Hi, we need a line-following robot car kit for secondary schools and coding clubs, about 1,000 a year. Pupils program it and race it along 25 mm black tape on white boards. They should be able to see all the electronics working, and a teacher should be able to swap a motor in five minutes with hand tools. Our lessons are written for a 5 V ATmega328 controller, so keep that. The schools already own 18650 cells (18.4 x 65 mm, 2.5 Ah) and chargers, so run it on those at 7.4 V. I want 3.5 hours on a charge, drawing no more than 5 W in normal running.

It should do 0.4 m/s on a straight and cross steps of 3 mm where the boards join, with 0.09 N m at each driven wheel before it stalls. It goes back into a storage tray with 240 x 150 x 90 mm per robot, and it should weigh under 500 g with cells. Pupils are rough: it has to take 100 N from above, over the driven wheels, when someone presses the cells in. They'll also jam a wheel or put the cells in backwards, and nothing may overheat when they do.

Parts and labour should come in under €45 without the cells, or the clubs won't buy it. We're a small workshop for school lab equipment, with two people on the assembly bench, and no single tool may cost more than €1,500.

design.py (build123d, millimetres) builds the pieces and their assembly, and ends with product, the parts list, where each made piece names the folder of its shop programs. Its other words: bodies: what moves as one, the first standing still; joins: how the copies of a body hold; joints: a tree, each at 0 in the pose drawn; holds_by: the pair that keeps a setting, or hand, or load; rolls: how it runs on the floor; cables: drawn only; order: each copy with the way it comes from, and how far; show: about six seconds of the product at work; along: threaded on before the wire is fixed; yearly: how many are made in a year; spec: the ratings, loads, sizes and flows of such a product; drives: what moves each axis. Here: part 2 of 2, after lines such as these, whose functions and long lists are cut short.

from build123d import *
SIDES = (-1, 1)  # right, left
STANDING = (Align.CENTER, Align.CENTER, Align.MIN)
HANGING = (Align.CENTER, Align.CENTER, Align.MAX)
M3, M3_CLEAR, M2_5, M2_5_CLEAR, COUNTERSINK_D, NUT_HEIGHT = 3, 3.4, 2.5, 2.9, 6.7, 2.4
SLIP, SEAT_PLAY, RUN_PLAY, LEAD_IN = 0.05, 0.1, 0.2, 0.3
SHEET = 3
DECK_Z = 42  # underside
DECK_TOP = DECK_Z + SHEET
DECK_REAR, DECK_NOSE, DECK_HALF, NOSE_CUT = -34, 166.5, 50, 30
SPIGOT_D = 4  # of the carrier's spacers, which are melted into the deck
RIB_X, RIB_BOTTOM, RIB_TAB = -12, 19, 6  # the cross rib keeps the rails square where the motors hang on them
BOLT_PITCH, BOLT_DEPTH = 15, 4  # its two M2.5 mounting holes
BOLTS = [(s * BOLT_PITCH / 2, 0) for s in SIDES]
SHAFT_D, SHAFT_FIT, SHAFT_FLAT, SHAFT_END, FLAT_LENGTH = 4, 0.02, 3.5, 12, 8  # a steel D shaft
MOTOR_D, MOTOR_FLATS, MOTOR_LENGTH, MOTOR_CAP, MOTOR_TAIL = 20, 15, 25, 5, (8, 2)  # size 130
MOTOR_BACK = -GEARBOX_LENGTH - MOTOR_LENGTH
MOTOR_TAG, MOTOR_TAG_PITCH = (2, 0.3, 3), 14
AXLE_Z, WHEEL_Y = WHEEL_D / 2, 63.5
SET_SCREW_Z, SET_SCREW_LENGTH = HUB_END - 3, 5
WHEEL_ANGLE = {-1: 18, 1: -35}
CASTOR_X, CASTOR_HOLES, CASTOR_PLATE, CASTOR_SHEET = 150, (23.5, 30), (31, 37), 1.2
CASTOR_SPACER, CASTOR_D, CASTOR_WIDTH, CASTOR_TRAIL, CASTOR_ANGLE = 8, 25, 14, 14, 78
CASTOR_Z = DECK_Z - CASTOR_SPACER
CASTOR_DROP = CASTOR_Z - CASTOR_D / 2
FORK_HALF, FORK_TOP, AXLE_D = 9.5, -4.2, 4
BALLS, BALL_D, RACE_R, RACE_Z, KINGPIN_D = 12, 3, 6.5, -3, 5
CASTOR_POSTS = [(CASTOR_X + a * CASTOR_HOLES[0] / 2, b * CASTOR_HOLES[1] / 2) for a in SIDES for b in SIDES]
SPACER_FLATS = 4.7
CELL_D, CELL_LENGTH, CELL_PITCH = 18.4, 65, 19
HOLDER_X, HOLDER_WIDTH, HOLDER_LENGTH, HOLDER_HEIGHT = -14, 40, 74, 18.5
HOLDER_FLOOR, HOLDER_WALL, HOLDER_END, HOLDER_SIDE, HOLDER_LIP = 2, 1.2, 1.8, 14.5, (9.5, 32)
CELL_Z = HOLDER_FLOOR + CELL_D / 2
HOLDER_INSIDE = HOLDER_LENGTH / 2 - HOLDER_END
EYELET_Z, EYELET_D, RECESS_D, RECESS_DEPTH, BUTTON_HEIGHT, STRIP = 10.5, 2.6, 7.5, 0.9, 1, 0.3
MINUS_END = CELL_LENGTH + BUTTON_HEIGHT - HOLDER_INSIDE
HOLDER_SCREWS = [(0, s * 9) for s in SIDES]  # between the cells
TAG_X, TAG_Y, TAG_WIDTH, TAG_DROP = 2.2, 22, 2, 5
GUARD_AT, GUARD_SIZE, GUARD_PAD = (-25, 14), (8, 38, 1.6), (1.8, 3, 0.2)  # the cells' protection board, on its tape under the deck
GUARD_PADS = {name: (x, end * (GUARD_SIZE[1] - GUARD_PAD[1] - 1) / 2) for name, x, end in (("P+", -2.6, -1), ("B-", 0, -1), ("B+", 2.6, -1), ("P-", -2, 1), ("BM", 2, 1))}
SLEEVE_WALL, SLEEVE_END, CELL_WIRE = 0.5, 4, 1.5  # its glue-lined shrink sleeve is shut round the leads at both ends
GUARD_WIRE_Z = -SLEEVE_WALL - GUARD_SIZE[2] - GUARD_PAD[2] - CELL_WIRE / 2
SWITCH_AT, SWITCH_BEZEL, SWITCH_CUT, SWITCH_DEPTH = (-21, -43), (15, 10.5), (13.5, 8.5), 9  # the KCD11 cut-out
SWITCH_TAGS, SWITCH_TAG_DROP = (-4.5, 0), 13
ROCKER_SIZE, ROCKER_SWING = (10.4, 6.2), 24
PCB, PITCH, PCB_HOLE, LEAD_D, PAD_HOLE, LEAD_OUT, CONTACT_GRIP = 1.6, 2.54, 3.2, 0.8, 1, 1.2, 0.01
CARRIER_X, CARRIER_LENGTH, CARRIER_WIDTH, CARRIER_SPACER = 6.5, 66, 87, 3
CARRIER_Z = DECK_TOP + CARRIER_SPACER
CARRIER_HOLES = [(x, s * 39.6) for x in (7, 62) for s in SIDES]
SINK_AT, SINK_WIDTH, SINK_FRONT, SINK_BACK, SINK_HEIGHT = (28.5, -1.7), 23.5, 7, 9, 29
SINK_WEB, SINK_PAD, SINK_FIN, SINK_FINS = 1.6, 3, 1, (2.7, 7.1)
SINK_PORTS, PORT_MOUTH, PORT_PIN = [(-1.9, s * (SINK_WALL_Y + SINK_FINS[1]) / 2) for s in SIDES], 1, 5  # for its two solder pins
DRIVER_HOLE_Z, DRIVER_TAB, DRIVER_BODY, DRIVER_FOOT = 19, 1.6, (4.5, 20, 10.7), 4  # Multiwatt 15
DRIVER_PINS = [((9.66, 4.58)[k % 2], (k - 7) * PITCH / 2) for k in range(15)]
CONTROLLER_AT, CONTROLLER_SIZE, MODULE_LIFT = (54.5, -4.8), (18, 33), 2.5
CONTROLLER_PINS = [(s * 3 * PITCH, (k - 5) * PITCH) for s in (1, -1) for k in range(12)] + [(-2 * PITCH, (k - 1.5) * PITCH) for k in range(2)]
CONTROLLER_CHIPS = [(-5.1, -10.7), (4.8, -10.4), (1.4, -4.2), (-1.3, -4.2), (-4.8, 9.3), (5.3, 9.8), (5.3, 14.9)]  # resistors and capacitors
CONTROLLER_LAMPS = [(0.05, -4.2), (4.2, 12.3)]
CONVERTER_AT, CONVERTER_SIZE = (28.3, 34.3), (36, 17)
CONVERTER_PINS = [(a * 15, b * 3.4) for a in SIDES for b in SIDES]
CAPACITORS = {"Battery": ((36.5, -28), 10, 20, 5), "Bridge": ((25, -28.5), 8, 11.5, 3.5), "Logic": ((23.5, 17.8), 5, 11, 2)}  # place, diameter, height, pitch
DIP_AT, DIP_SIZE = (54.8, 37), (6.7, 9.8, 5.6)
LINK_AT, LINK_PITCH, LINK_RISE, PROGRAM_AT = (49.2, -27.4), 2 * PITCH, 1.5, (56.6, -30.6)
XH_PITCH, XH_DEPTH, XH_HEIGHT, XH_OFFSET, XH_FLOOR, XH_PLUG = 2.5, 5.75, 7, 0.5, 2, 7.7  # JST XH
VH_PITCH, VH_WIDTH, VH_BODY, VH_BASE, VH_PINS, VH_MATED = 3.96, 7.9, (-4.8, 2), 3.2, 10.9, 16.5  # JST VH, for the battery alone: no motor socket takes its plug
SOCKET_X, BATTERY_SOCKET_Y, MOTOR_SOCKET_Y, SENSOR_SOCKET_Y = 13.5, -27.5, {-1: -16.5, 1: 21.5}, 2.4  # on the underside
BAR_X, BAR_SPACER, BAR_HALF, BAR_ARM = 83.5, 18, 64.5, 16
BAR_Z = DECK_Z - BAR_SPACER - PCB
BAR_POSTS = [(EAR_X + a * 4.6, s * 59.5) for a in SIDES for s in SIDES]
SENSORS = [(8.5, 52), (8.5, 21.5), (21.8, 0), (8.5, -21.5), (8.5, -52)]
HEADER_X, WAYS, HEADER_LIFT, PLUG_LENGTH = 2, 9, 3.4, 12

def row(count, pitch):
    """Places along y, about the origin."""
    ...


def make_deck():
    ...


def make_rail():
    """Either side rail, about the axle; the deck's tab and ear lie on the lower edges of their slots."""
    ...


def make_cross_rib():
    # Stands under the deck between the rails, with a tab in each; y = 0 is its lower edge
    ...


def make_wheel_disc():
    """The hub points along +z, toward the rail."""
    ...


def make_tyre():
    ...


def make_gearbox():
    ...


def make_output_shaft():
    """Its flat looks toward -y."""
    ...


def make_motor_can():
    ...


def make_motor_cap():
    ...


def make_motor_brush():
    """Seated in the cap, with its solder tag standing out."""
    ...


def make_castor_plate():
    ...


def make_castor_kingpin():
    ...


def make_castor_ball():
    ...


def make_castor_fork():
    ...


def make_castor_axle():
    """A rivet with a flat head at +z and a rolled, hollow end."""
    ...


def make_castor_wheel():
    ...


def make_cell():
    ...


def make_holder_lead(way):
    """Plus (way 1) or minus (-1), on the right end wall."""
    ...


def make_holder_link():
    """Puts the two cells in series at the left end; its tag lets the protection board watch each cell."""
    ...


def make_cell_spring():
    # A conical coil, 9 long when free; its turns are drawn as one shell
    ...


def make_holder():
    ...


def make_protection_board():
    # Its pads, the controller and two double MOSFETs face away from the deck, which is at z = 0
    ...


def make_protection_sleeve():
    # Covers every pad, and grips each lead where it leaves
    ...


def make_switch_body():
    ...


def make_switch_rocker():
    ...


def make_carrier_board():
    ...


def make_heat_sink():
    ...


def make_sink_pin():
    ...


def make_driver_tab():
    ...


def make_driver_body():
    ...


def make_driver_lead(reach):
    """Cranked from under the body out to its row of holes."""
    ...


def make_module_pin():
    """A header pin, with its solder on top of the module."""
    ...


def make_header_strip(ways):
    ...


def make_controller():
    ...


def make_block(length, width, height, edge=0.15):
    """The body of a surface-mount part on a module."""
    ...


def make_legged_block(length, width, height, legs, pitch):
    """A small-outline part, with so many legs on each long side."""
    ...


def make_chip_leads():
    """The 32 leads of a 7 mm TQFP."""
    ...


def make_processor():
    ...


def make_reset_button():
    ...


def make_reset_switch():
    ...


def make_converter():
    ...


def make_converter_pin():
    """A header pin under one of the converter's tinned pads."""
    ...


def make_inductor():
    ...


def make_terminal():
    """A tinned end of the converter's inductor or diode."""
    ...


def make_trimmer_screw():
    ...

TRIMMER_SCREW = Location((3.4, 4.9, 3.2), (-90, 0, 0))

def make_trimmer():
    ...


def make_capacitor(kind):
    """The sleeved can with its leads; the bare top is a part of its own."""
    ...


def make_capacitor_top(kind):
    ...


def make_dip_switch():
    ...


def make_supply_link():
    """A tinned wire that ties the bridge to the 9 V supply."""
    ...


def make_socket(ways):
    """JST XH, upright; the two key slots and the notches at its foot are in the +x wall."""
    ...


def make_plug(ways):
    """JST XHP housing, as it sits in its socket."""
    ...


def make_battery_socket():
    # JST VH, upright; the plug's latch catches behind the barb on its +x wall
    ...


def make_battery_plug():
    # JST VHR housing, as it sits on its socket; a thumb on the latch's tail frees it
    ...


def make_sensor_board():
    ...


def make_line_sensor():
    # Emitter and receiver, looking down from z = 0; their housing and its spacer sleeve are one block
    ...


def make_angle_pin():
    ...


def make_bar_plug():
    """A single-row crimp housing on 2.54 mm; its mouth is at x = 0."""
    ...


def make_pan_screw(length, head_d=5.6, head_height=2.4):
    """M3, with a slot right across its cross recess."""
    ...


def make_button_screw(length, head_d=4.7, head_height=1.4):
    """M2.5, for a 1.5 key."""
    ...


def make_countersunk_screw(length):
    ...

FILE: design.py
def make_set_screw(length):
    with BuildPart() as screw:
        Cylinder(M3 / 2, length, align=HANGING)
        chamfer(screw.edges().sort_by(Axis.Z)[0], 0.35)
        with BuildSketch():
            RegularPolygon(0.75, 6, major_radius=False)
        extrude(amount=-1.5, mode=Mode.SUBTRACT)
    return screw.part


def make_hexagon(flats, length):
    """A nut or a hexagon spacer."""
    with BuildPart() as spacer:
        with BuildSketch():
            RegularPolygon(flats / 2, 6, major_radius=False)
            Circle(M3 / 2, mode=Mode.SUBTRACT)
        extrude(amount=length)
    return spacer.part


def make_lock_nut():
    with BuildPart() as nut:
        add(make_hexagon(5.5, NUT_HEIGHT))
        with Locations((0, 0, NUT_HEIGHT)):
            Cone(2.6, 2.2, 1.6, align=STANDING)
        Hole(M3 / 2)
    return nut.part


def make_board_spacer():
    """The hexagon stands on the deck, and stops the spigot at its depth."""
    with BuildPart() as spacer:
        add(make_hexagon(5.5, CARRIER_SPACER))
        Cylinder(SPIGOT_D / 2, SHEET, align=HANGING)  # its knurl of 4.4 is drawn as a plain band of the hole's size
        chamfer(spacer.edges().sort_by(Axis.Z)[0], LEAD_IN)
        Hole(M3 / 2)
    return spacer.part


# ---------------------------------------------------------------- places

OVER = Rot(180, 0, 0)
GEARBOX = {s: Location((0, s * DECK_HALF, AXLE_Z), (-90 * s, 0, 0)) for s in SIDES}
OUTPUT = {s: GEARBOX[s] * Rot(Z=WHEEL_ANGLE[s]) for s in SIDES}
WHEEL = {s: OUTPUT[s] * Pos(Z=WHEEL_Y - DECK_HALF) * OVER for s in SIDES}
SET_SCREW_SEAT = SHAFT_FLAT - SHAFT_D / 2
CASTOR = Pos(CASTOR_X, 0, CASTOR_Z)
FORK = CASTOR * Rot(Z=CASTOR_ANGLE)
CASTOR_AXLE = FORK * Location((-CASTOR_TRAIL, 0, -CASTOR_DROP), (90, 0, 0))
HOLDER = Pos(HOLDER_X, 0, DECK_TOP)
GUARD = Pos(*GUARD_AT, DECK_Z)
SWITCH = Pos(*SWITCH_AT, DECK_TOP)
CARRIER = Pos(CARRIER_X, 0, CARRIER_Z)
ON_CARRIER = CARRIER * Pos(Z=PCB)
DRIVER = ON_CARRIER * Pos(*SINK_AT)
CONTROLLER, CONVERTER = ON_CARRIER * Pos(*CONTROLLER_AT), ON_CARRIER * Pos(*CONVERTER_AT)
ON_CONTROLLER, ON_CONVERTER = (place * Pos(Z=MODULE_LIFT + PCB) for place in (CONTROLLER, CONVERTER))
PROCESSOR, TRIMMER = ON_CONTROLLER * Location((0.3, 4.3, 0), (0, 0, 45)), ON_CONVERTER * Pos(6.8, 2.1)
MOTOR_SOCKETS = [CARRIER * Pos(SOCKET_X, y) * OVER for y in MOTOR_SOCKET_Y.values()]
BATTERY_SOCKET = CARRIER * Pos(SOCKET_X, BATTERY_SOCKET_Y) * OVER
SENSOR_SOCKET = CARRIER * Pos(SOCKET_X, SENSOR_SOCKET_Y) * OVER
BAR = Pos(BAR_X, 0, BAR_Z)
HEADER = BAR * Pos(HEADER_X, 0, PCB)
BAR_PLUG = HEADER * Pos(-1.5, 0, HEADER_LIFT)

if __name__ == "__main__":
    disc, tyre, set_screw = make_wheel_disc(), make_tyre(), make_set_screw(SET_SCREW_LENGTH)
    gearbox, shaft, can, cap, brush = make_gearbox(), make_output_shaft(), make_motor_can(), make_motor_cap(), make_motor_brush()
    rail, holder_screw, lock_nut, gearbox_screw = make_rail(), make_countersunk_screw(10), make_lock_nut(), make_button_screw(6)
    screw, short_screw, castor_screw, sink_pin = make_pan_screw(8), make_pan_screw(5), make_pan_screw(6), make_sink_pin()
    castor_spacer, bar_spacer, board_spacer = make_hexagon(SPACER_FLATS, CASTOR_SPACER), make_hexagon(SPACER_FLATS, BAR_SPACER), make_board_spacer()
    ball, cell, cell_spring, sensor = make_castor_ball(), make_cell(), make_cell_spring(), make_line_sensor()
    front_lead, rear_lead = (make_driver_lead(x) for x, _ in DRIVER_PINS[:2])
    module_pin, converter_pin, angle_pin = make_module_pin(), make_converter_pin(), make_angle_pin()
    long_strip, single_strip, small_socket, small_plug = make_header_strip(12), make_header_strip(1), make_socket(2), make_plug(2)
    tantalum, ceramic, slider = make_block(1.7, 3.2, 1.6), make_block(3.2, 1.6, 1.2), make_block(1.5, 1.6, 2)
    small_chip, lamp, terminal = make_block(0.8, 1.6, 0.6), make_block(0.8, 1.6, 0.7), make_terminal()

    assembly = Compound(children=[
        Pos(Z=DECK_Z) * make_deck(),  # Deck-1
        *[Location((0, s * (DECK_HALF + SHEET / 2) + SHEET / 2, AXLE_Z), (90, 0, 0)) * rail for s in SIDES],  # Rail
        Location(Plane.YZ.offset(RIB_X - SHEET / 2)) * Pos(0, RIB_BOTTOM) * make_cross_rib(),  # Cross rib-1
        *[WHEEL[s] * disc for s in SIDES],  # Wheel disc
        *[WHEEL[s] * tyre for s in SIDES],  # Tyre
        *[WHEEL[s] * Location((0, SET_SCREW_SEAT + SET_SCREW_LENGTH, SET_SCREW_Z), (-90, 0, 0)) * set_screw for s in SIDES],  # Set screw
        *[GEARBOX[s] * gearbox for s in SIDES],  # Gearbox
        *[OUTPUT[s] * shaft for s in SIDES],  # Output shaft
        *[GEARBOX[s] * can for s in SIDES],  # Motor can
        *[GEARBOX[s] * cap for s in SIDES],  # Motor cap
        *[GEARBOX[s] * Pos(*at, MOTOR_BACK) * brush for s in SIDES for at in row(2, MOTOR_TAG_PITCH)],  # Motor brush
        *[GEARBOX[s] * Pos(*at, SHEET) * gearbox_screw for s in SIDES for at in BOLTS],  # Gearbox screw
        CASTOR * make_castor_plate(),  # Castor plate-1
        CASTOR * make_castor_kingpin(),  # Castor kingpin-1
        *[CASTOR * Rot(Z=360 * k / BALLS) * Pos(RACE_R, 0, RACE_Z) * ball for k in range(BALLS)],  # Castor ball
        FORK * make_castor_fork(),  # Castor fork-1
        CASTOR_AXLE * make_castor_axle(),  # Castor axle-1
        CASTOR_AXLE * make_castor_wheel(),  # Castor wheel-1
        *[Pos(*at, CASTOR_Z) * castor_spacer for at in CASTOR_POSTS],  # Castor spacer
        *[Pos(*at, BAR_Z + PCB) * bar_spacer for at in BAR_POSTS],  # Bar spacer
        *[Pos(*at, DECK_TOP) * castor_screw for at in CASTOR_POSTS],  # Castor screw
        *[Pos(*at, DECK_TOP) * screw for at in BAR_POSTS],  # Screw
        *[Pos(*at, BAR_Z) * OVER * short_screw for at in BAR_POSTS],  # Short screw
        HOLDER * make_holder(),  # Cell holder-1
        HOLDER * make_holder_lead(1),  # Plus contact-1
        HOLDER * make_holder_lead(-1),  # Minus contact-1
        HOLDER * make_holder_link(),  # Link contact-1
        *[HOLDER * Location((s * CELL_PITCH / 2, s * (HOLDER_INSIDE - STRIP), EYELET_Z), (90 * s, 0, 0)) * cell_spring for s in SIDES],  # Cell spring
        *[HOLDER * Location((s * CELL_PITCH / 2, s * MINUS_END, CELL_Z), (90 * s, 0, 0)) * cell for s in SIDES],  # Cell
        *[HOLDER * Pos(*at, HOLDER_FLOOR) * holder_screw for at in HOLDER_SCREWS],  # Holder screw
        *[HOLDER * Pos(*at, -SHEET) * OVER * lock_nut for at in HOLDER_SCREWS],  # Lock nut
        GUARD * make_protection_board(),  # Protection board-1
        GUARD * make_protection_sleeve(),  # Protection sleeve-1
        SWITCH * make_switch_body(),  # Switch body-1
        SWITCH * Rot(Y=-ROCKER_SWING / 2) * make_switch_rocker(),  # Switch rocker-1
        CARRIER * make_carrier_board(),  # Carrier board-1
        *[CARRIER * Pos(*at, -CARRIER_SPACER) * board_spacer for at in CARRIER_HOLES],  # Board spacer
        *[ON_CARRIER * Pos(*at) * screw for at in CARRIER_HOLES],  # Screw
        DRIVER * make_heat_sink(),  # Heat sink-1
        DRIVER * make_driver_tab(),  # Driver tab-1
        DRIVER * make_driver_body(),  # Driver-1
        *[DRIVER * Pos(0, y) * front_lead for _, y in DRIVER_PINS[::2]],  # Driver front lead
        *[DRIVER * Pos(0, y) * rear_lead for _, y in DRIVER_PINS[1::2]],  # Driver rear lead
        DRIVER * Location((DRIVER_TAB, 0, DRIVER_HOLE_Z), (0, 90, 0)) * short_screw,  # Short screw
        *[DRIVER * Pos(*at) * sink_pin for at in SINK_PORTS],  # Sink pin
        CONTROLLER * Pos(Z=MODULE_LIFT) * make_controller(),  # Controller-1
        *[CONTROLLER * Pos(s * 3 * PITCH, PITCH / 2) * long_strip for s in SIDES],  # Controller header
        *[CONTROLLER * Pos(*at) * module_pin for at in CONTROLLER_PINS],  # Controller pin
        PROCESSOR * make_chip_leads(),  # Processor leads-1
        PROCESSOR * make_processor(),  # Processor-1
        ON_CONTROLLER * Pos(0, 12.3) * make_reset_switch(),  # Reset switch-1
        ON_CONTROLLER * Pos(0, 12.3, 1) * make_reset_button(),  # Reset button-1
        *[ON_CONTROLLER * Pos(x, -6.8) * tantalum for x in (4.4, -3.2)],  # Controller capacitor
        ON_CONTROLLER * Location((0, -8, 0), (0, 0, 90)) * make_legged_block(2.9, 1.6, 1.1, 3, 0.95),  # Controller regulator-1
        ON_CONTROLLER * Pos(-0.5, -11) * make_block(2, 1.3, 0.9),  # Controller diode-1
        *[ON_CONTROLLER * Pos(*at) * small_chip for at in CONTROLLER_CHIPS],  # Controller chip
        *[ON_CONTROLLER * Pos(*at) * lamp for at in CONTROLLER_LAMPS],  # Controller lamp
        ON_CONTROLLER * Pos(5.2, -2.4) * make_block(1.3, 3.2, 0.9),  # Resonator-1
        CONVERTER * Pos(Z=MODULE_LIFT) * make_converter(),  # Converter-1
        *[CONVERTER * Pos(*at) * single_strip for at in CONVERTER_PINS],  # Converter header
        *[CONVERTER * Pos(*at) * converter_pin for at in CONVERTER_PINS],  # Converter pin
        ON_CONVERTER * Pos(-4.9, -3) * make_inductor(),  # Inductor-1
        TRIMMER * make_trimmer(),  # Trimmer-1
        TRIMMER * TRIMMER_SCREW * make_trimmer_screw(),  # Trimmer screw-1
        ON_CONVERTER * Pos(5.5, -5.8) * make_block(4.4, 2.7, 2.1),  # Converter diode-1
        ON_CONVERTER * Location((-4.8, 5.4, 0), (0, 0, 90)) * make_legged_block(2.9, 1.6, 1.1, 3, 0.95),  # Converter chip-1
        *[ON_CONVERTER * Pos(x, y) * terminal for x, y in ((8.1, -5.8), (2.9, -5.8), (0.6, -3), (-10.4, -3))],  # Converter terminal
        ON_CONVERTER * Location((2, 7.6, 0), (0, 0, 90)) * small_chip,  # Converter resistor-1
        *[ON_CONVERTER * Location((x, 5.2, 0), (0, 0, 90)) * ceramic for x in (-9.4, -0.2)],  # Converter capacitor
        ON_CARRIER * Pos(*CAPACITORS["Battery"][0]) * make_capacitor("Battery"),  # Battery capacitor-1
        ON_CARRIER * Pos(*CAPACITORS["Battery"][0]) * make_capacitor_top("Battery"),  # Battery capacitor top-1
        ON_CARRIER * Pos(*CAPACITORS["Bridge"][0]) * make_capacitor("Bridge"),  # Bridge capacitor-1
        ON_CARRIER * Pos(*CAPACITORS["Bridge"][0]) * make_capacitor_top("Bridge"),  # Bridge capacitor top-1
        ON_CARRIER * Pos(*CAPACITORS["Logic"][0]) * make_capacitor("Logic"),  # Logic capacitor-1
        ON_CARRIER * Pos(*CAPACITORS["Logic"][0]) * make_capacitor_top("Logic"),  # Logic capacitor top-1
        ON_CARRIER * Pos(*DIP_AT) * make_dip_switch(),  # DIP switch-1
        *[ON_CARRIER * Pos(*DIP_AT) * Pos(s * PITCH / 2, 1.1, DIP_SIZE[2] - 1) * slider for s in SIDES],  # DIP slider
        ON_CARRIER * Pos(*LINK_AT) * make_supply_link(),  # Supply link-1
        ON_CARRIER * Pos(*PROGRAM_AT) * make_socket(5),  # Programming socket-1
        *[place * small_socket for place in MOTOR_SOCKETS],  # Power socket
        *[place * small_plug for place in MOTOR_SOCKETS],  # Power plug
        BATTERY_SOCKET * make_battery_socket(),  # Battery socket-1
        BATTERY_SOCKET * make_battery_plug(),  # Battery plug-1
        SENSOR_SOCKET * make_socket(WAYS),  # Sensor socket-1
        SENSOR_SOCKET * make_plug(WAYS),  # Sensor plug-1
        BAR * make_sensor_board(),  # Sensor board-1
        *[BAR * Pos(*at) * sensor for at in SENSORS],  # Line sensor
        HEADER * make_header_strip(WAYS),  # Bar header-1
        *[HEADER * Pos(*at) * angle_pin for at in row(WAYS, PITCH)],  # Bar header pin
        BAR_PLUG * make_bar_plug(),  # Bar plug-1
        *[Pos(*at, CASTOR_Z - CASTOR_SHEET) * OVER * short_screw for at in CASTOR_POSTS],  # Short screw
    ])


# ---------------------------------------------------------------- product

def copies(name, first, last=None):
    """copies("Pin", 3) gives Pin-1 to Pin-3; copies("Pin", 4, 6) gives Pin-4 to Pin-6."""
    return [f"{name}-{k}" for k in (range(first, last + 1) if last else range(1, first + 1))]


def unit(name, parts):
    """The parts of one bought unit: finish, material and grams of each."""
    return {part: {"bought": name, "finish": finish, "material": material, "grams": grams} for part, (finish, material, grams) in parts.items()}


def unit_copies(pieces, **counts):
    return [copy for name in pieces for copy in copies(name, counts.get(name.replace(" ", "_"), 1))]


def tapped(d, pitch, *holes):
    return {"threads": [{"male": False, "d": d, "pitch": pitch, "from": list(mouth), "to": list(end)} for mouth, end in holes]}


def spacer(length, grams, ends="female at both ends", spigot=0):
    return {"bought": f"hexagon spacer M3 x {length}, {ends}, nickel-plated brass", "finish": "nickel", "material": "brass C360", "grams": grams,
            **tapped(M3, 0.5, ((0, 0, -spigot), (0, 0, length)))}


def point(place, *at):
    return list((place * Pos(*at)).position)


def wire(colour, d, *through):
    return {"d": d, "finish": f"{colour} plastic", "through": [["frame", list(at), list(way)] for at, way in through]}


BLACK, BLUE, METAL = "black plastic", "#17508c plastic", "tin"
CLEAR = "#dfeaee plastic"  # the frame's clear sheet, drawn as a pale solid
MOTOR_PARTS = unit("gear motor GA20-130, brushed DC, 9 V, 1:25 steel spur gearbox, 4 mm steel D shaft, 300 rpm and 0.04 A free, 0.76 A stalled", {
    "Gearbox": ("zinc steel", "steel", 21), "Output shaft": ("steel", "stainless steel 303", 3), "Motor can": ("zinc steel", "steel DC01", 17),
    "Motor cap": (BLACK, "PA6", 1), "Motor brush": ("brass", "phosphor bronze", 0.03)})
MOTOR_PARTS["Gearbox"] |= tapped(M2_5, 0.45, *[((*at, 0), (*at, -BOLT_DEPTH)) for at in BOLTS])
SINK_PARTS = unit("Multiwatt heat sink 23.5 x 16 x 29, black anodised, tapped M3, with two solder pins", {
    "Heat sink": ("black anodised", "aluminium 6063-T6", 8.2), "Sink pin": (METAL, "brass C260", 0.1)})
SINK_PARTS["Heat sink"] |= tapped(M3, 0.5, ((0, 0, DRIVER_HOLE_Z), (-SINK_PAD, 0, DRIVER_HOLE_Z)))
GUARD_PARTS = unit("protection board for two lithium-ion cells in series, 5 A, self-resetting, with five leads, sealed in a shrink sleeve, on foam tape", {
    "Protection board": ("green plastic", "FR4", 1.2), "Protection sleeve": (BLACK, "PVC", 0.8)})
CASTOR_PARTS = unit("swivel castor, 25 mm polypropylene wheel, 37 x 31 plate, 10 kg", {
    "Castor plate": ("zinc steel", "steel DC01", 11), "Castor kingpin": ("zinc steel", "steel", 1.2), "Castor ball": ("steel", "bearing steel 100Cr6", 0.11),
    "Castor fork": ("zinc steel", "steel DC01", 9), "Castor axle": ("zinc steel", "steel", 2.4), "Castor wheel": ("#f5a114 plastic", "PP", 3.5)})
HOLDER_PARTS = unit("holder for two 18650 cells in series, with plus contacts recessed between ribs, conical springs and solder tags for plus, minus and the middle", {
    "Cell holder": (BLACK, "PP", 11), "Plus contact": ("brass", "brass C260", 0.5), "Minus contact": ("brass", "brass C260", 0.4),
    "Link contact": ("brass", "brass C260", 0.5), "Cell spring": ("nickel", "spring steel", 0.3)})
SWITCH_PARTS = unit("rocker switch KCD11, on-off, 3 A, snap-in", {"Switch body": (BLACK, "PA6", 1.6), "Switch rocker": (BLACK, "PA6", 0.3)})
DRIVER_PARTS = unit("L298N dual H-bridge motor driver chip, 2 A a channel, Multiwatt 15", {
    "Driver": ("#262626 plastic", "epoxy", 1.2), "Driver tab": (METAL, "copper", 4.5), "Driver front lead": (METAL, "copper", 0.04), "Driver rear lead": (METAL, "copper", 0.03)})
CONTROLLER_PARTS = unit("Pro Mini controller module, ATmega328P, 5 V, 16 MHz, with pin headers", {
    "Controller": (BLUE, "FR4", 1.7), "Controller header": (BLACK, "PBT-GF30", 0.25), "Controller pin": (METAL, "brass C260", 0.04),
    "Processor": ("#262626 plastic", "epoxy", 0.1), "Processor leads": (METAL, "copper", 0.05), "Reset switch": (METAL, "steel", 0.1),
    "Reset button": ("#d8453c plastic", "PA6", 0.01), "Controller capacitor": ("#e0a040 plastic", "epoxy", 0.03),
    "Controller regulator": (BLACK, "epoxy", 0.02), "Resonator": (METAL, "ceramic", 0.01), "Controller diode": (BLACK, "epoxy", 0.01),
    "Controller chip": ("#8a6a48 plastic", "ceramic", 0.005), "Controller lamp": ("white plastic", "epoxy", 0.005)})
CONVERTER_PARTS = unit("MT3608 boost converter module, 2 A, set to 9 V, with pin headers", {
    "Converter": (BLUE, "FR4", 1.9), "Converter header": (BLACK, "PBT-GF30", 0.02), "Converter pin": (METAL, "brass C260", 0.07),
    "Inductor": ("#3a3a3c plastic", "ferrite", 1.5), "Trimmer": ("#0f7fe0 plastic", "PBT-GF30", 0.7), "Trimmer screw": ("brass", "brass C360", 0.05),
    "Converter diode": (BLACK, "epoxy", 0.06), "Converter chip": (BLACK, "epoxy", 0.02), "Converter capacitor": ("#8a6a48 plastic", "ceramic", 0.03),
    "Converter terminal": (METAL, "copper", 0.01), "Converter resistor": (BLACK, "ceramic", 0.005)})
DIP_PARTS = unit("DIP switch, two ways", {"DIP switch": ("#d42a30 plastic", "PBT-GF30", 0.5), "DIP slider": ("white plastic", "PA6", 0.01)})
HEADER_PARTS = unit("angled pin header 1 x 9, 2.54 mm", {"Bar header": (BLACK, "PBT-GF30", 0.2), "Bar header pin": (METAL, "brass C260", 0.05)})
CAPACITOR_PARTS = {
    kind: unit(f"electrolytic capacitor {value}", {f"{kind} capacitor": (sleeve, "aluminium", grams), f"{kind} capacitor top": ("aluminium", "aluminium", 0.03)})
    for kind, value, sleeve, grams in (("Battery", "2200 uF 10 V", "#14594a plastic", 2.3), ("Bridge", "220 uF 25 V", BLACK, 0.9), ("Logic", "100 uF 16 V", BLACK, 0.4))}

NAMES = {-1: "right", 1: "left"}
NUMBER = {-1: 1, 1: 2}
STALL_TORQUE = 0.09
UP, DOWN, AHEAD, BACK = [0, 0, 1], [0, 0, -1], [1, 0, 0], [-1, 0, 0]
bodies, joints, drives, joins, drive_steps, wheel_steps = {"frame": ["Deck-1"]}, [], [], [], [], []
for s in SIDES:
    side, n, out = NAMES[s], NUMBER[s], [0, s, 0]
    pair = lambda name: copies(name, 2 * n - 1, 2 * n)
    bodies[f"{side} wheel"] = [f"{member}-{n}" for member in ("Output shaft", "Wheel disc", "Tyre", "Set screw")]
    joints.append({"name": f"{side} wheel", "type": "hinge", "on": "frame", "moves": f"{side} wheel", "at": point(GEARBOX[s]), "axis": [0, 1, 0]})
    # Behind the bridge a free motor gets 7.5 V and gives 250 rpm; a stalled one takes 0.55 A and gives 0.09 N m
    drives.append({"joint": f"{side} wheel", "by": [f"Gearbox-{n}", f"Output shaft-{n}"], "rated": 0.02, "peak": STALL_TORQUE, "speed": 1500, "brake": False})
    joins += [[f"Rail-{n}", "Deck-1", "glue"],  # solvent cement; the frame's pieces are first annealed at 80 C, which no process step names
              ["Cross rib-1", f"Rail-{n}", "glue"],
              [f"Tyre-{n}", f"Wheel disc-{n}", "press"]]  # stretched over the rim
    drive_steps += [
        {"put": [*[f"{name}-{n}" for name in ("Gearbox", "Output shaft", "Motor can", "Motor cap")], *pair("Motor brush")], "from": DOWN, "travel": 35},
        {"put": pair("Gearbox screw"), "from": out, "travel": 15}]
    wheel_steps += [
        {"group": f"{side} tyred wheel", "steps": [{"put": [f"Wheel disc-{n}"]}, {"put": [f"Tyre-{n}"], "from": out, "travel": 12}]},
        {"put": [f"@{side} tyred wheel"], "from": out, "travel": 15},
        {"put": [f"Set screw-{n}"], "from": list(Plane(WHEEL[s]).y_dir), "travel": 8}]

DRIVER_LEADS = copies("Driver front lead", 8) + copies("Driver rear lead", 7)
CONTROLLER_COPIES = unit_copies(CONTROLLER_PARTS, Controller_header=2, Controller_pin=len(CONTROLLER_PINS), Controller_capacitor=2,
                                Controller_chip=len(CONTROLLER_CHIPS), Controller_lamp=len(CONTROLLER_LAMPS))
CONVERTER_COPIES = unit_copies(CONVERTER_PARTS, Converter_header=4, Converter_pin=4, Converter_capacitor=2, Converter_terminal=4)
SOLDERED = [  # the parts of each unit, those whose leads go through the carrier, and the side that it comes from
    (CONTROLLER_COPIES, copies("Controller pin", len(CONTROLLER_PINS)), UP),
    (CONVERTER_COPIES, copies("Converter pin", 4), UP),
    (unit_copies(DIP_PARTS, DIP_slider=2), ["DIP switch-1"], UP),
    (["Supply link-1"], ["Supply link-1"], UP),
    (["Programming socket-1"], ["Programming socket-1"], UP),
    *[(unit_copies(parts), [f"{kind} capacitor-1"], UP) for kind, parts in CAPACITOR_PARTS.items()],
    *[([name], [name], DOWN) for name in (*copies("Power socket", 2), "Battery socket-1", "Sensor socket-1")]]

# Supply rails and what they feed:
#   VBAT 7.4 V (8.4 V full, 6.4 V flat), 0.6 A on the track: two cells in series -> protection board (5 A; cuts off a flat cell or a short) -> rocker switch (3 A; the only
#     stop, it cuts everything) -> latched VH plug (10 A) -> resettable fuse (holds 1.5 A, trips at 3 A), crowbar diode. Both wheels stalled on flat cells draw 1.9 A
#   VBOOST 9 V, 2 A: MT3608 from VBAT, for the motors alone; both stalled take 1.1 A. A Schottky diode round it carries the inrush. A soldered link gives the bridge VBOOST as VM
#   VM -> L298N, 2 A a channel, eight flyback diodes -> bridge A: right motor, bridge B: left motor; two 24 AWG leads and an XH plug (3 A) each. Pull-downs keep it off
#     while the controller starts. A 9 V motor bears full duty: 0.16 A at its rated torque, and (9 V - 2 V in the bridge) / (11.8 + 1 ohm) = 0.55 A at a start or stall.
#     Each has its own resettable fuse (1 ohm; holds 0.2 A, trips at 0.4 A), which cuts off a jammed wheel whatever the program does
#   +5 V, 0.5 A: LF50 low-dropout regulator from VBAT (it needs 5.4 V, and flat cells give 6 V in a stall) -> controller, L298N logic, LEDs and, through a transistor,
#     the sensor bar; 0.2 A in all
#   Sensor bar: five line sensors -> 74HC14 -> nine wires -> controller D3 to D7. The robot has no brakes, encoders or fans
# Leads are crimped in their plugs, and soldered to tags and pads, with a shrink sleeve over each tag; the sleeves and crimps aren't drawn
PLUG_Z = CARRIER_Z - XH_FLOOR - XH_PLUG
SOCKET_LINE = CARRIER_X + SOCKET_X
cables = []
for colour, (_, y) in zip(("green", "blue", "purple", "grey", "white", "black", "brown", "red", "orange"), row(WAYS, 1)):
    cables.append(wire(colour, 1.2, (point(BAR_PLUG, -PLUG_LENGTH, y * PITCH, 0), BACK), ((52, 1.4 * y + 1, 24), BACK),
                       ((SOCKET_LINE + 10, y * XH_PITCH + SENSOR_SOCKET_Y, 25), BACK), ((SOCKET_LINE, y * XH_PITCH + SENSOR_SOCKET_Y, PLUG_Z), UP)))
for s in SIDES:
    for colour, way in (("red", 1), ("black", -1)):
        tag = (MOTOR_TAG[0] / 2, s * (DECK_HALF + MOTOR_BACK - MOTOR_TAG[2] / 2), AXLE_Z + way * MOTOR_TAG_PITCH / 2)
        y = MOTOR_SOCKET_Y[s] + s * way * XH_PITCH / 2
        cables.append(wire(colour, 1.4, (tag, AHEAD), ((MOTOR_FLATS / 2, tag[1], tag[2] - 1 - way), [1, 0, -0.3 - 0.3 * way]),
                           ((14.5 - way / 2, (tag[1] + y) / 2, 27.5 + 2.5 * way), [0.8, s, 0.3 - 0.4 * way]), ((SOCKET_LINE, y, PLUG_Z), UP)))
plus_tag, minus_tag, middle_tag = ((HOLDER_X + a * TAG_X, b * TAG_Y, DECK_TOP - TAG_DROP) for a, b in ((1, -1), (-1, -1), (1, 1)))
switch_tags = [(SWITCH_AT[0] + x, SWITCH_AT[1], DECK_TOP - SWITCH_TAG_DROP) for x in SWITCH_TAGS]
battery_pins = [(SOCKET_LINE, BATTERY_SOCKET_Y + s * VH_PITCH / 2, CARRIER_Z - VH_MATED) for s in SIDES]


def guard_lead(pad):
    """From a pad of the protection board out through the end of its sleeve."""
    x, y = GUARD_PADS[pad]
    end = 1 if y > 0 else -1
    return [(point(GUARD, x, along, GUARD_WIRE_Z), [0, end, 0]) for along in (y, end * (GUARD_SIZE[1] / 2 + SLEEVE_END))]


def to_battery_plug(s):
    """Through the cross rib's opening and between the motors' tails."""
    return [((RIB_X, s * 1.2, 36), AHEAD), ((3, s * 1.2, 27), [1, 0, -1.2]), ((14 + s, -13, 18), [0.4, -1, 0]), (battery_pins[NUMBER[s] - 1], UP)]


cables += [
    wire("red", CELL_WIRE, *guard_lead("B+"), ((-17.5, -18.5, 34.5), [1, -0.8, 0]), (plus_tag, UP)),
    wire("black", CELL_WIRE, *guard_lead("B-"), ((-22, -19, 32.5), [0.8, -1, 0]), (minus_tag, UP)),
    wire("white", CELL_WIRE, *guard_lead("BM"), ((-22, 43, 33), DOWN), ((-20, 35, 27), [0.3, -1, 0]), ((-15, 25, 32), [0.6, -0.7, 0.8]), (middle_tag, UP)),
    wire("red", CELL_WIRE, *guard_lead("P+"), ((-27, -34, 24), [0, -1, -0.2]), (switch_tags[0], UP)),
    wire("red", CELL_WIRE, (switch_tags[1], DOWN), ((-21, -34, 24), [0, 1, 0]), ((-21, -10, 30), [0, 1, 0.5]), *to_battery_plug(-1)),
    wire("black", CELL_WIRE, *guard_lead("P-"), ((-27, 43, 33), DOWN), ((-26, 35, 27), [0.1, -1, 0]), ((-22, 10, 32), [0.2, -1, 0.3]), *to_battery_plug(1))]

product = {
    "name": "Line-following robot car kit",
    "yearly": 1000,
    "pieces": {
        "Deck": {"folder": "deck", "material": "acrylic", "finish": CLEAR},
        "Rail": {"folder": "rail", "material": "acrylic", "finish": CLEAR},
        "Cross rib": {"folder": "cross_rib", "material": "acrylic", "finish": CLEAR},
        "Wheel disc": {"folder": "wheel_disc", "material": "aluminium 6061-T6", "finish": "aluminium"},
        "Tyre": {"folder": "tyre", "material": "rubber NR", "finish": "black rubber"},
        "Carrier board": {"folder": "carrier_board", "material": "FR4", "finish": BLUE},
        "Sensor board": {"folder": "sensor_board", "material": "FR4", "finish": BLUE},
        **MOTOR_PARTS, **SINK_PARTS, **GUARD_PARTS, **CASTOR_PARTS, **HOLDER_PARTS, **SWITCH_PARTS, **DRIVER_PARTS, **CONTROLLER_PARTS, **CONVERTER_PARTS,
        **DIP_PARTS, **HEADER_PARTS, **{name: part for parts in CAPACITOR_PARTS.values() for name, part in parts.items()},
        **unit("reflective infrared sensor TCRT5000L on a spacer sleeve", {"Line sensor": (BLACK, "PC", 0.9)}),
        **unit("wire link, tinned copper 0.8 mm, bent to 5.08 mm", {"Supply link": (METAL, "copper", 0.06)}),
        **unit("JST XH socket, 5 ways", {"Programming socket": ("white plastic", "PA6", 0.5)}),
        **unit("JST XH socket, 2 ways, 3 A", {"Power socket": ("white plastic", "PA6", 0.25)}),
        **unit("JST XH plug, 2 ways, 3 A", {"Power plug": ("white plastic", "PA6", 0.25)}),
        **unit("JST VH socket, 2 ways, 10 A", {"Battery socket": ("white plastic", "PA6", 0.6)}),
        **unit("JST VH plug with latch, 2 ways, 10 A", {"Battery plug": ("white plastic", "PA6", 0.9)}),
        **unit("JST XH socket, 9 ways", {"Sensor socket": ("white plastic", "PA6", 0.9)}),
        **unit("JST XH plug, 9 ways", {"Sensor plug": ("white plastic", "PA6", 0.9)}),
        **unit("crimp plug 1 x 9, 2.54 mm", {"Bar plug": (BLACK, "PA6", 1.2)}),
        "Board spacer": spacer(CARRIER_SPACER, 0.6, "tapped through, with a knurled heat-set spigot for a hole 4 x 3", SHEET),
        "Cell": {"bought": "CELL 18650", "finish": "#f2601c plastic", "grams": 45},
        "Castor spacer": spacer(CASTOR_SPACER, 0.9),
        "Castor screw": {"bought": "ISO7045 M3x6", "finish": "zinc steel"},
        "Bar spacer": spacer(BAR_SPACER, 2),
        "Screw": {"bought": "ISO7045 M3x8", "finish": "zinc steel"},
        "Short screw": {"bought": "ISO7045 M3x5", "finish": "zinc steel"},
        "Holder screw": {"bought": "ISO10642 M3x10", "finish": "blackened steel"},
        "Gearbox screw": {"bought": "ISO7380 M2.5x6", "finish": "blackened steel"},
        "Set screw": {"bought": "ISO4026 M3x5", "finish": "blackened steel"},
        "Lock nut": {"bought": "ISO10511 M3"},
    },
    "bodies": {**bodies, "castor fork": ["Castor fork-1", "Castor axle-1"], "castor wheel": ["Castor wheel-1"], "rocker": ["Switch rocker-1"]},

    # The set screws and the screws of motors, castor and boards go in with a thread locker that doesn't craze acrylic; no join names it
    "joins": [
        *joins,
        ["Cross rib-1", "Deck-1", "glue"],
        ["Switch body-1", "Deck-1", "snap"],
        ["Protection sleeve-1", "Deck-1", "glue"],  # by its foam tape
        *[[name, "Deck-1", "press"] for name in copies("Board spacer", 4)],  # knurled, and melted in
        *[[name, "Cell holder-1", "snap"] for name in copies("Cell", 2)],
        *[[name, "Carrier board-1", "solder"] for name in (*DRIVER_LEADS, *copies("Sink pin", 2), *[lead for _, leads, _ in SOLDERED for lead in leads])],
        *[[name, "Controller-1", "solder"] for name in CONTROLLER_COPIES if not name.startswith(("Controller-", "Controller header", "Processor-", "Reset button"))],
        *[[name, "Converter-1", "solder"] for name in CONVERTER_COPIES if not name.startswith(("Converter-", "Converter header", "Trimmer screw"))],
        *[[name, "Sensor board-1", "solder"] for name in (*copies("Bar header pin", WAYS), *copies("Line sensor", 5))],
        # Plugs are pushed on by hand, hold by their contact springs and pull off again
        *[[f"Power plug-{k}", f"Power socket-{k}", "press"] for k in (1, 2)],
        ["Battery plug-1", "Battery socket-1", "snap"],
        ["Sensor plug-1", "Sensor socket-1", "press"],
        *[["Bar plug-1", pin, "press"] for pin in copies("Bar header pin", WAYS)],
    ],
    # The DIP sliders, the reset button and the trimmer's screw move within their bought units; they have no joints here
    "joints": [
        *joints,
        {"name": "castor swivel", "type": "hinge", "on": "frame", "moves": "castor fork", "at": point(CASTOR, 0, 0, FORK_TOP), "axis": UP},
        {"name": "castor wheel", "type": "hinge", "on": "castor fork", "moves": "castor wheel", "at": point(CASTOR_AXLE), "axis": list(-Plane(CASTOR_AXLE).z_dir)},
        {"name": "power switch", "type": "hinge", "on": "frame", "moves": "rocker", "at": point(SWITCH), "axis": [0, 1, 0], "range": [0, ROCKER_SWING],
         "holds_by": ["Switch rocker-1", "Switch body-1"]},
    ],
    "drives": drives,
    "rolls": {"along": AHEAD, "wheels": [["right wheel", "Tyre-1"], ["left wheel", "Tyre-2"]]},
    "cables": cables,
    # The leads are soldered to their tags before the cross rib and the motors go in, and the castor's fork is swung aside for each screw under its plate; neither is a step here
    "order": [
        {"put": ["Deck-1"]},
        {"put": copies("Board spacer", 4), "from": UP, "travel": 6},
        {"put": unit_copies(SWITCH_PARTS), "from": UP, "travel": 18},
        {"put": unit_copies(HOLDER_PARTS, Cell_spring=2), "from": UP, "travel": 12},
        {"put": copies("Holder screw", 2), "from": UP, "travel": 28},
        {"put": copies("Lock nut", 2), "from": DOWN, "travel": 10},
        {"put": unit_copies(GUARD_PARTS), "from": DOWN, "travel": 10},
        {"put": ["Rail-1"], "from": [0, -1, 0], "travel": 20},
        {"put": ["Cross rib-1"], "path": [[0, SHEET + 1, 0], [0, 0, -30]]},
        {"put": ["Rail-2"], "from": [0, 1, 0], "travel": 20},
        {"group": "castor", "steps": [
            {"put": unit_copies(CASTOR_PARTS, Castor_ball=BALLS)},
            {"put": copies("Castor spacer", 4), "from": UP, "travel": 5},
            {"put": copies("Short screw", 7, 9), "from": DOWN, "travel": 35},
            {"put": ["Short screw-6"], "path": [[0, 0, -5.5], [-15, 0, 0]]}]},
        {"put": ["@castor"], "from": DOWN, "travel": 15},
        {"put": copies("Castor screw", 4), "from": UP, "travel": 12},
        {"group": "bridge", "steps": [
            {"put": unit_copies(SINK_PARTS, Sink_pin=2)},
            {"put": unit_copies(DRIVER_PARTS, Driver_front_lead=8, Driver_rear_lead=7), "from": AHEAD, "travel": 15},
            {"put": ["Short screw-5"], "from": AHEAD, "travel": 14}]},
        {"group": "carrier", "steps": [
            {"put": ["Carrier board-1"]},
            *[{"put": parts, "from": way, "travel": 12} for parts, _, way in SOLDERED],
            {"put": ["@bridge"], "from": UP, "travel": 30}]},
        {"put": ["@carrier"], "from": UP, "travel": 30},
        {"put": copies("Screw", 5, 8), "from": UP, "travel": 15},
        {"put": ["Battery plug-1", "Sensor plug-1"], "from": DOWN, "travel": 20},
        *drive_steps,
        {"put": copies("Power plug", 2), "from": DOWN, "travel": 20},
        {"group": "sensor bar", "steps": [
            {"put": ["Sensor board-1"]},
            {"put": unit_copies(HEADER_PARTS, Bar_header_pin=WAYS), "from": UP, "travel": 8},
            {"put": copies("Line sensor", 5), "from": DOWN, "travel": 8},
            {"put": copies("Bar spacer", 4), "from": UP, "travel": 5},
            {"put": copies("Short screw", 4), "from": DOWN, "travel": 20}]},
        {"put": ["@sensor bar"], "from": DOWN, "travel": 30},
        {"put": copies("Screw", 4), "from": UP, "travel": 12},
        {"put": ["Bar plug-1"], "from": BACK, "travel": 10},
        *wheel_steps,
        {"put": copies("Cell", 2), "from": UP, "travel": 25},
    ],
    "show": [
        {"move": {"power switch": ROCKER_SWING}, "seconds": 0.4},
        {"light": True, "seconds": 0.4},
        {"move": {"roll": 50, "castor swivel": -CASTOR_ANGLE, "castor wheel": 230}, "seconds": 1.2},
        {"move": {"roll": 450, "castor wheel": 2060}, "seconds": 4, "steady": True},
    ],
    "spec": {"grams": 450,
             "size": [209, 136, 79], "volts": 7.4, "watts": 5, "run_hours": 3.5,
             "loads": [{"on": "Deck-1", "newtons": 100, "way": DOWN, "at": [0, 0, DECK_TOP]},  # a hand that presses the cells in
                       *[{"joint": f"{side} wheel", "newton_metres": STALL_TORQUE} for side in NAMES.values()]]},
}
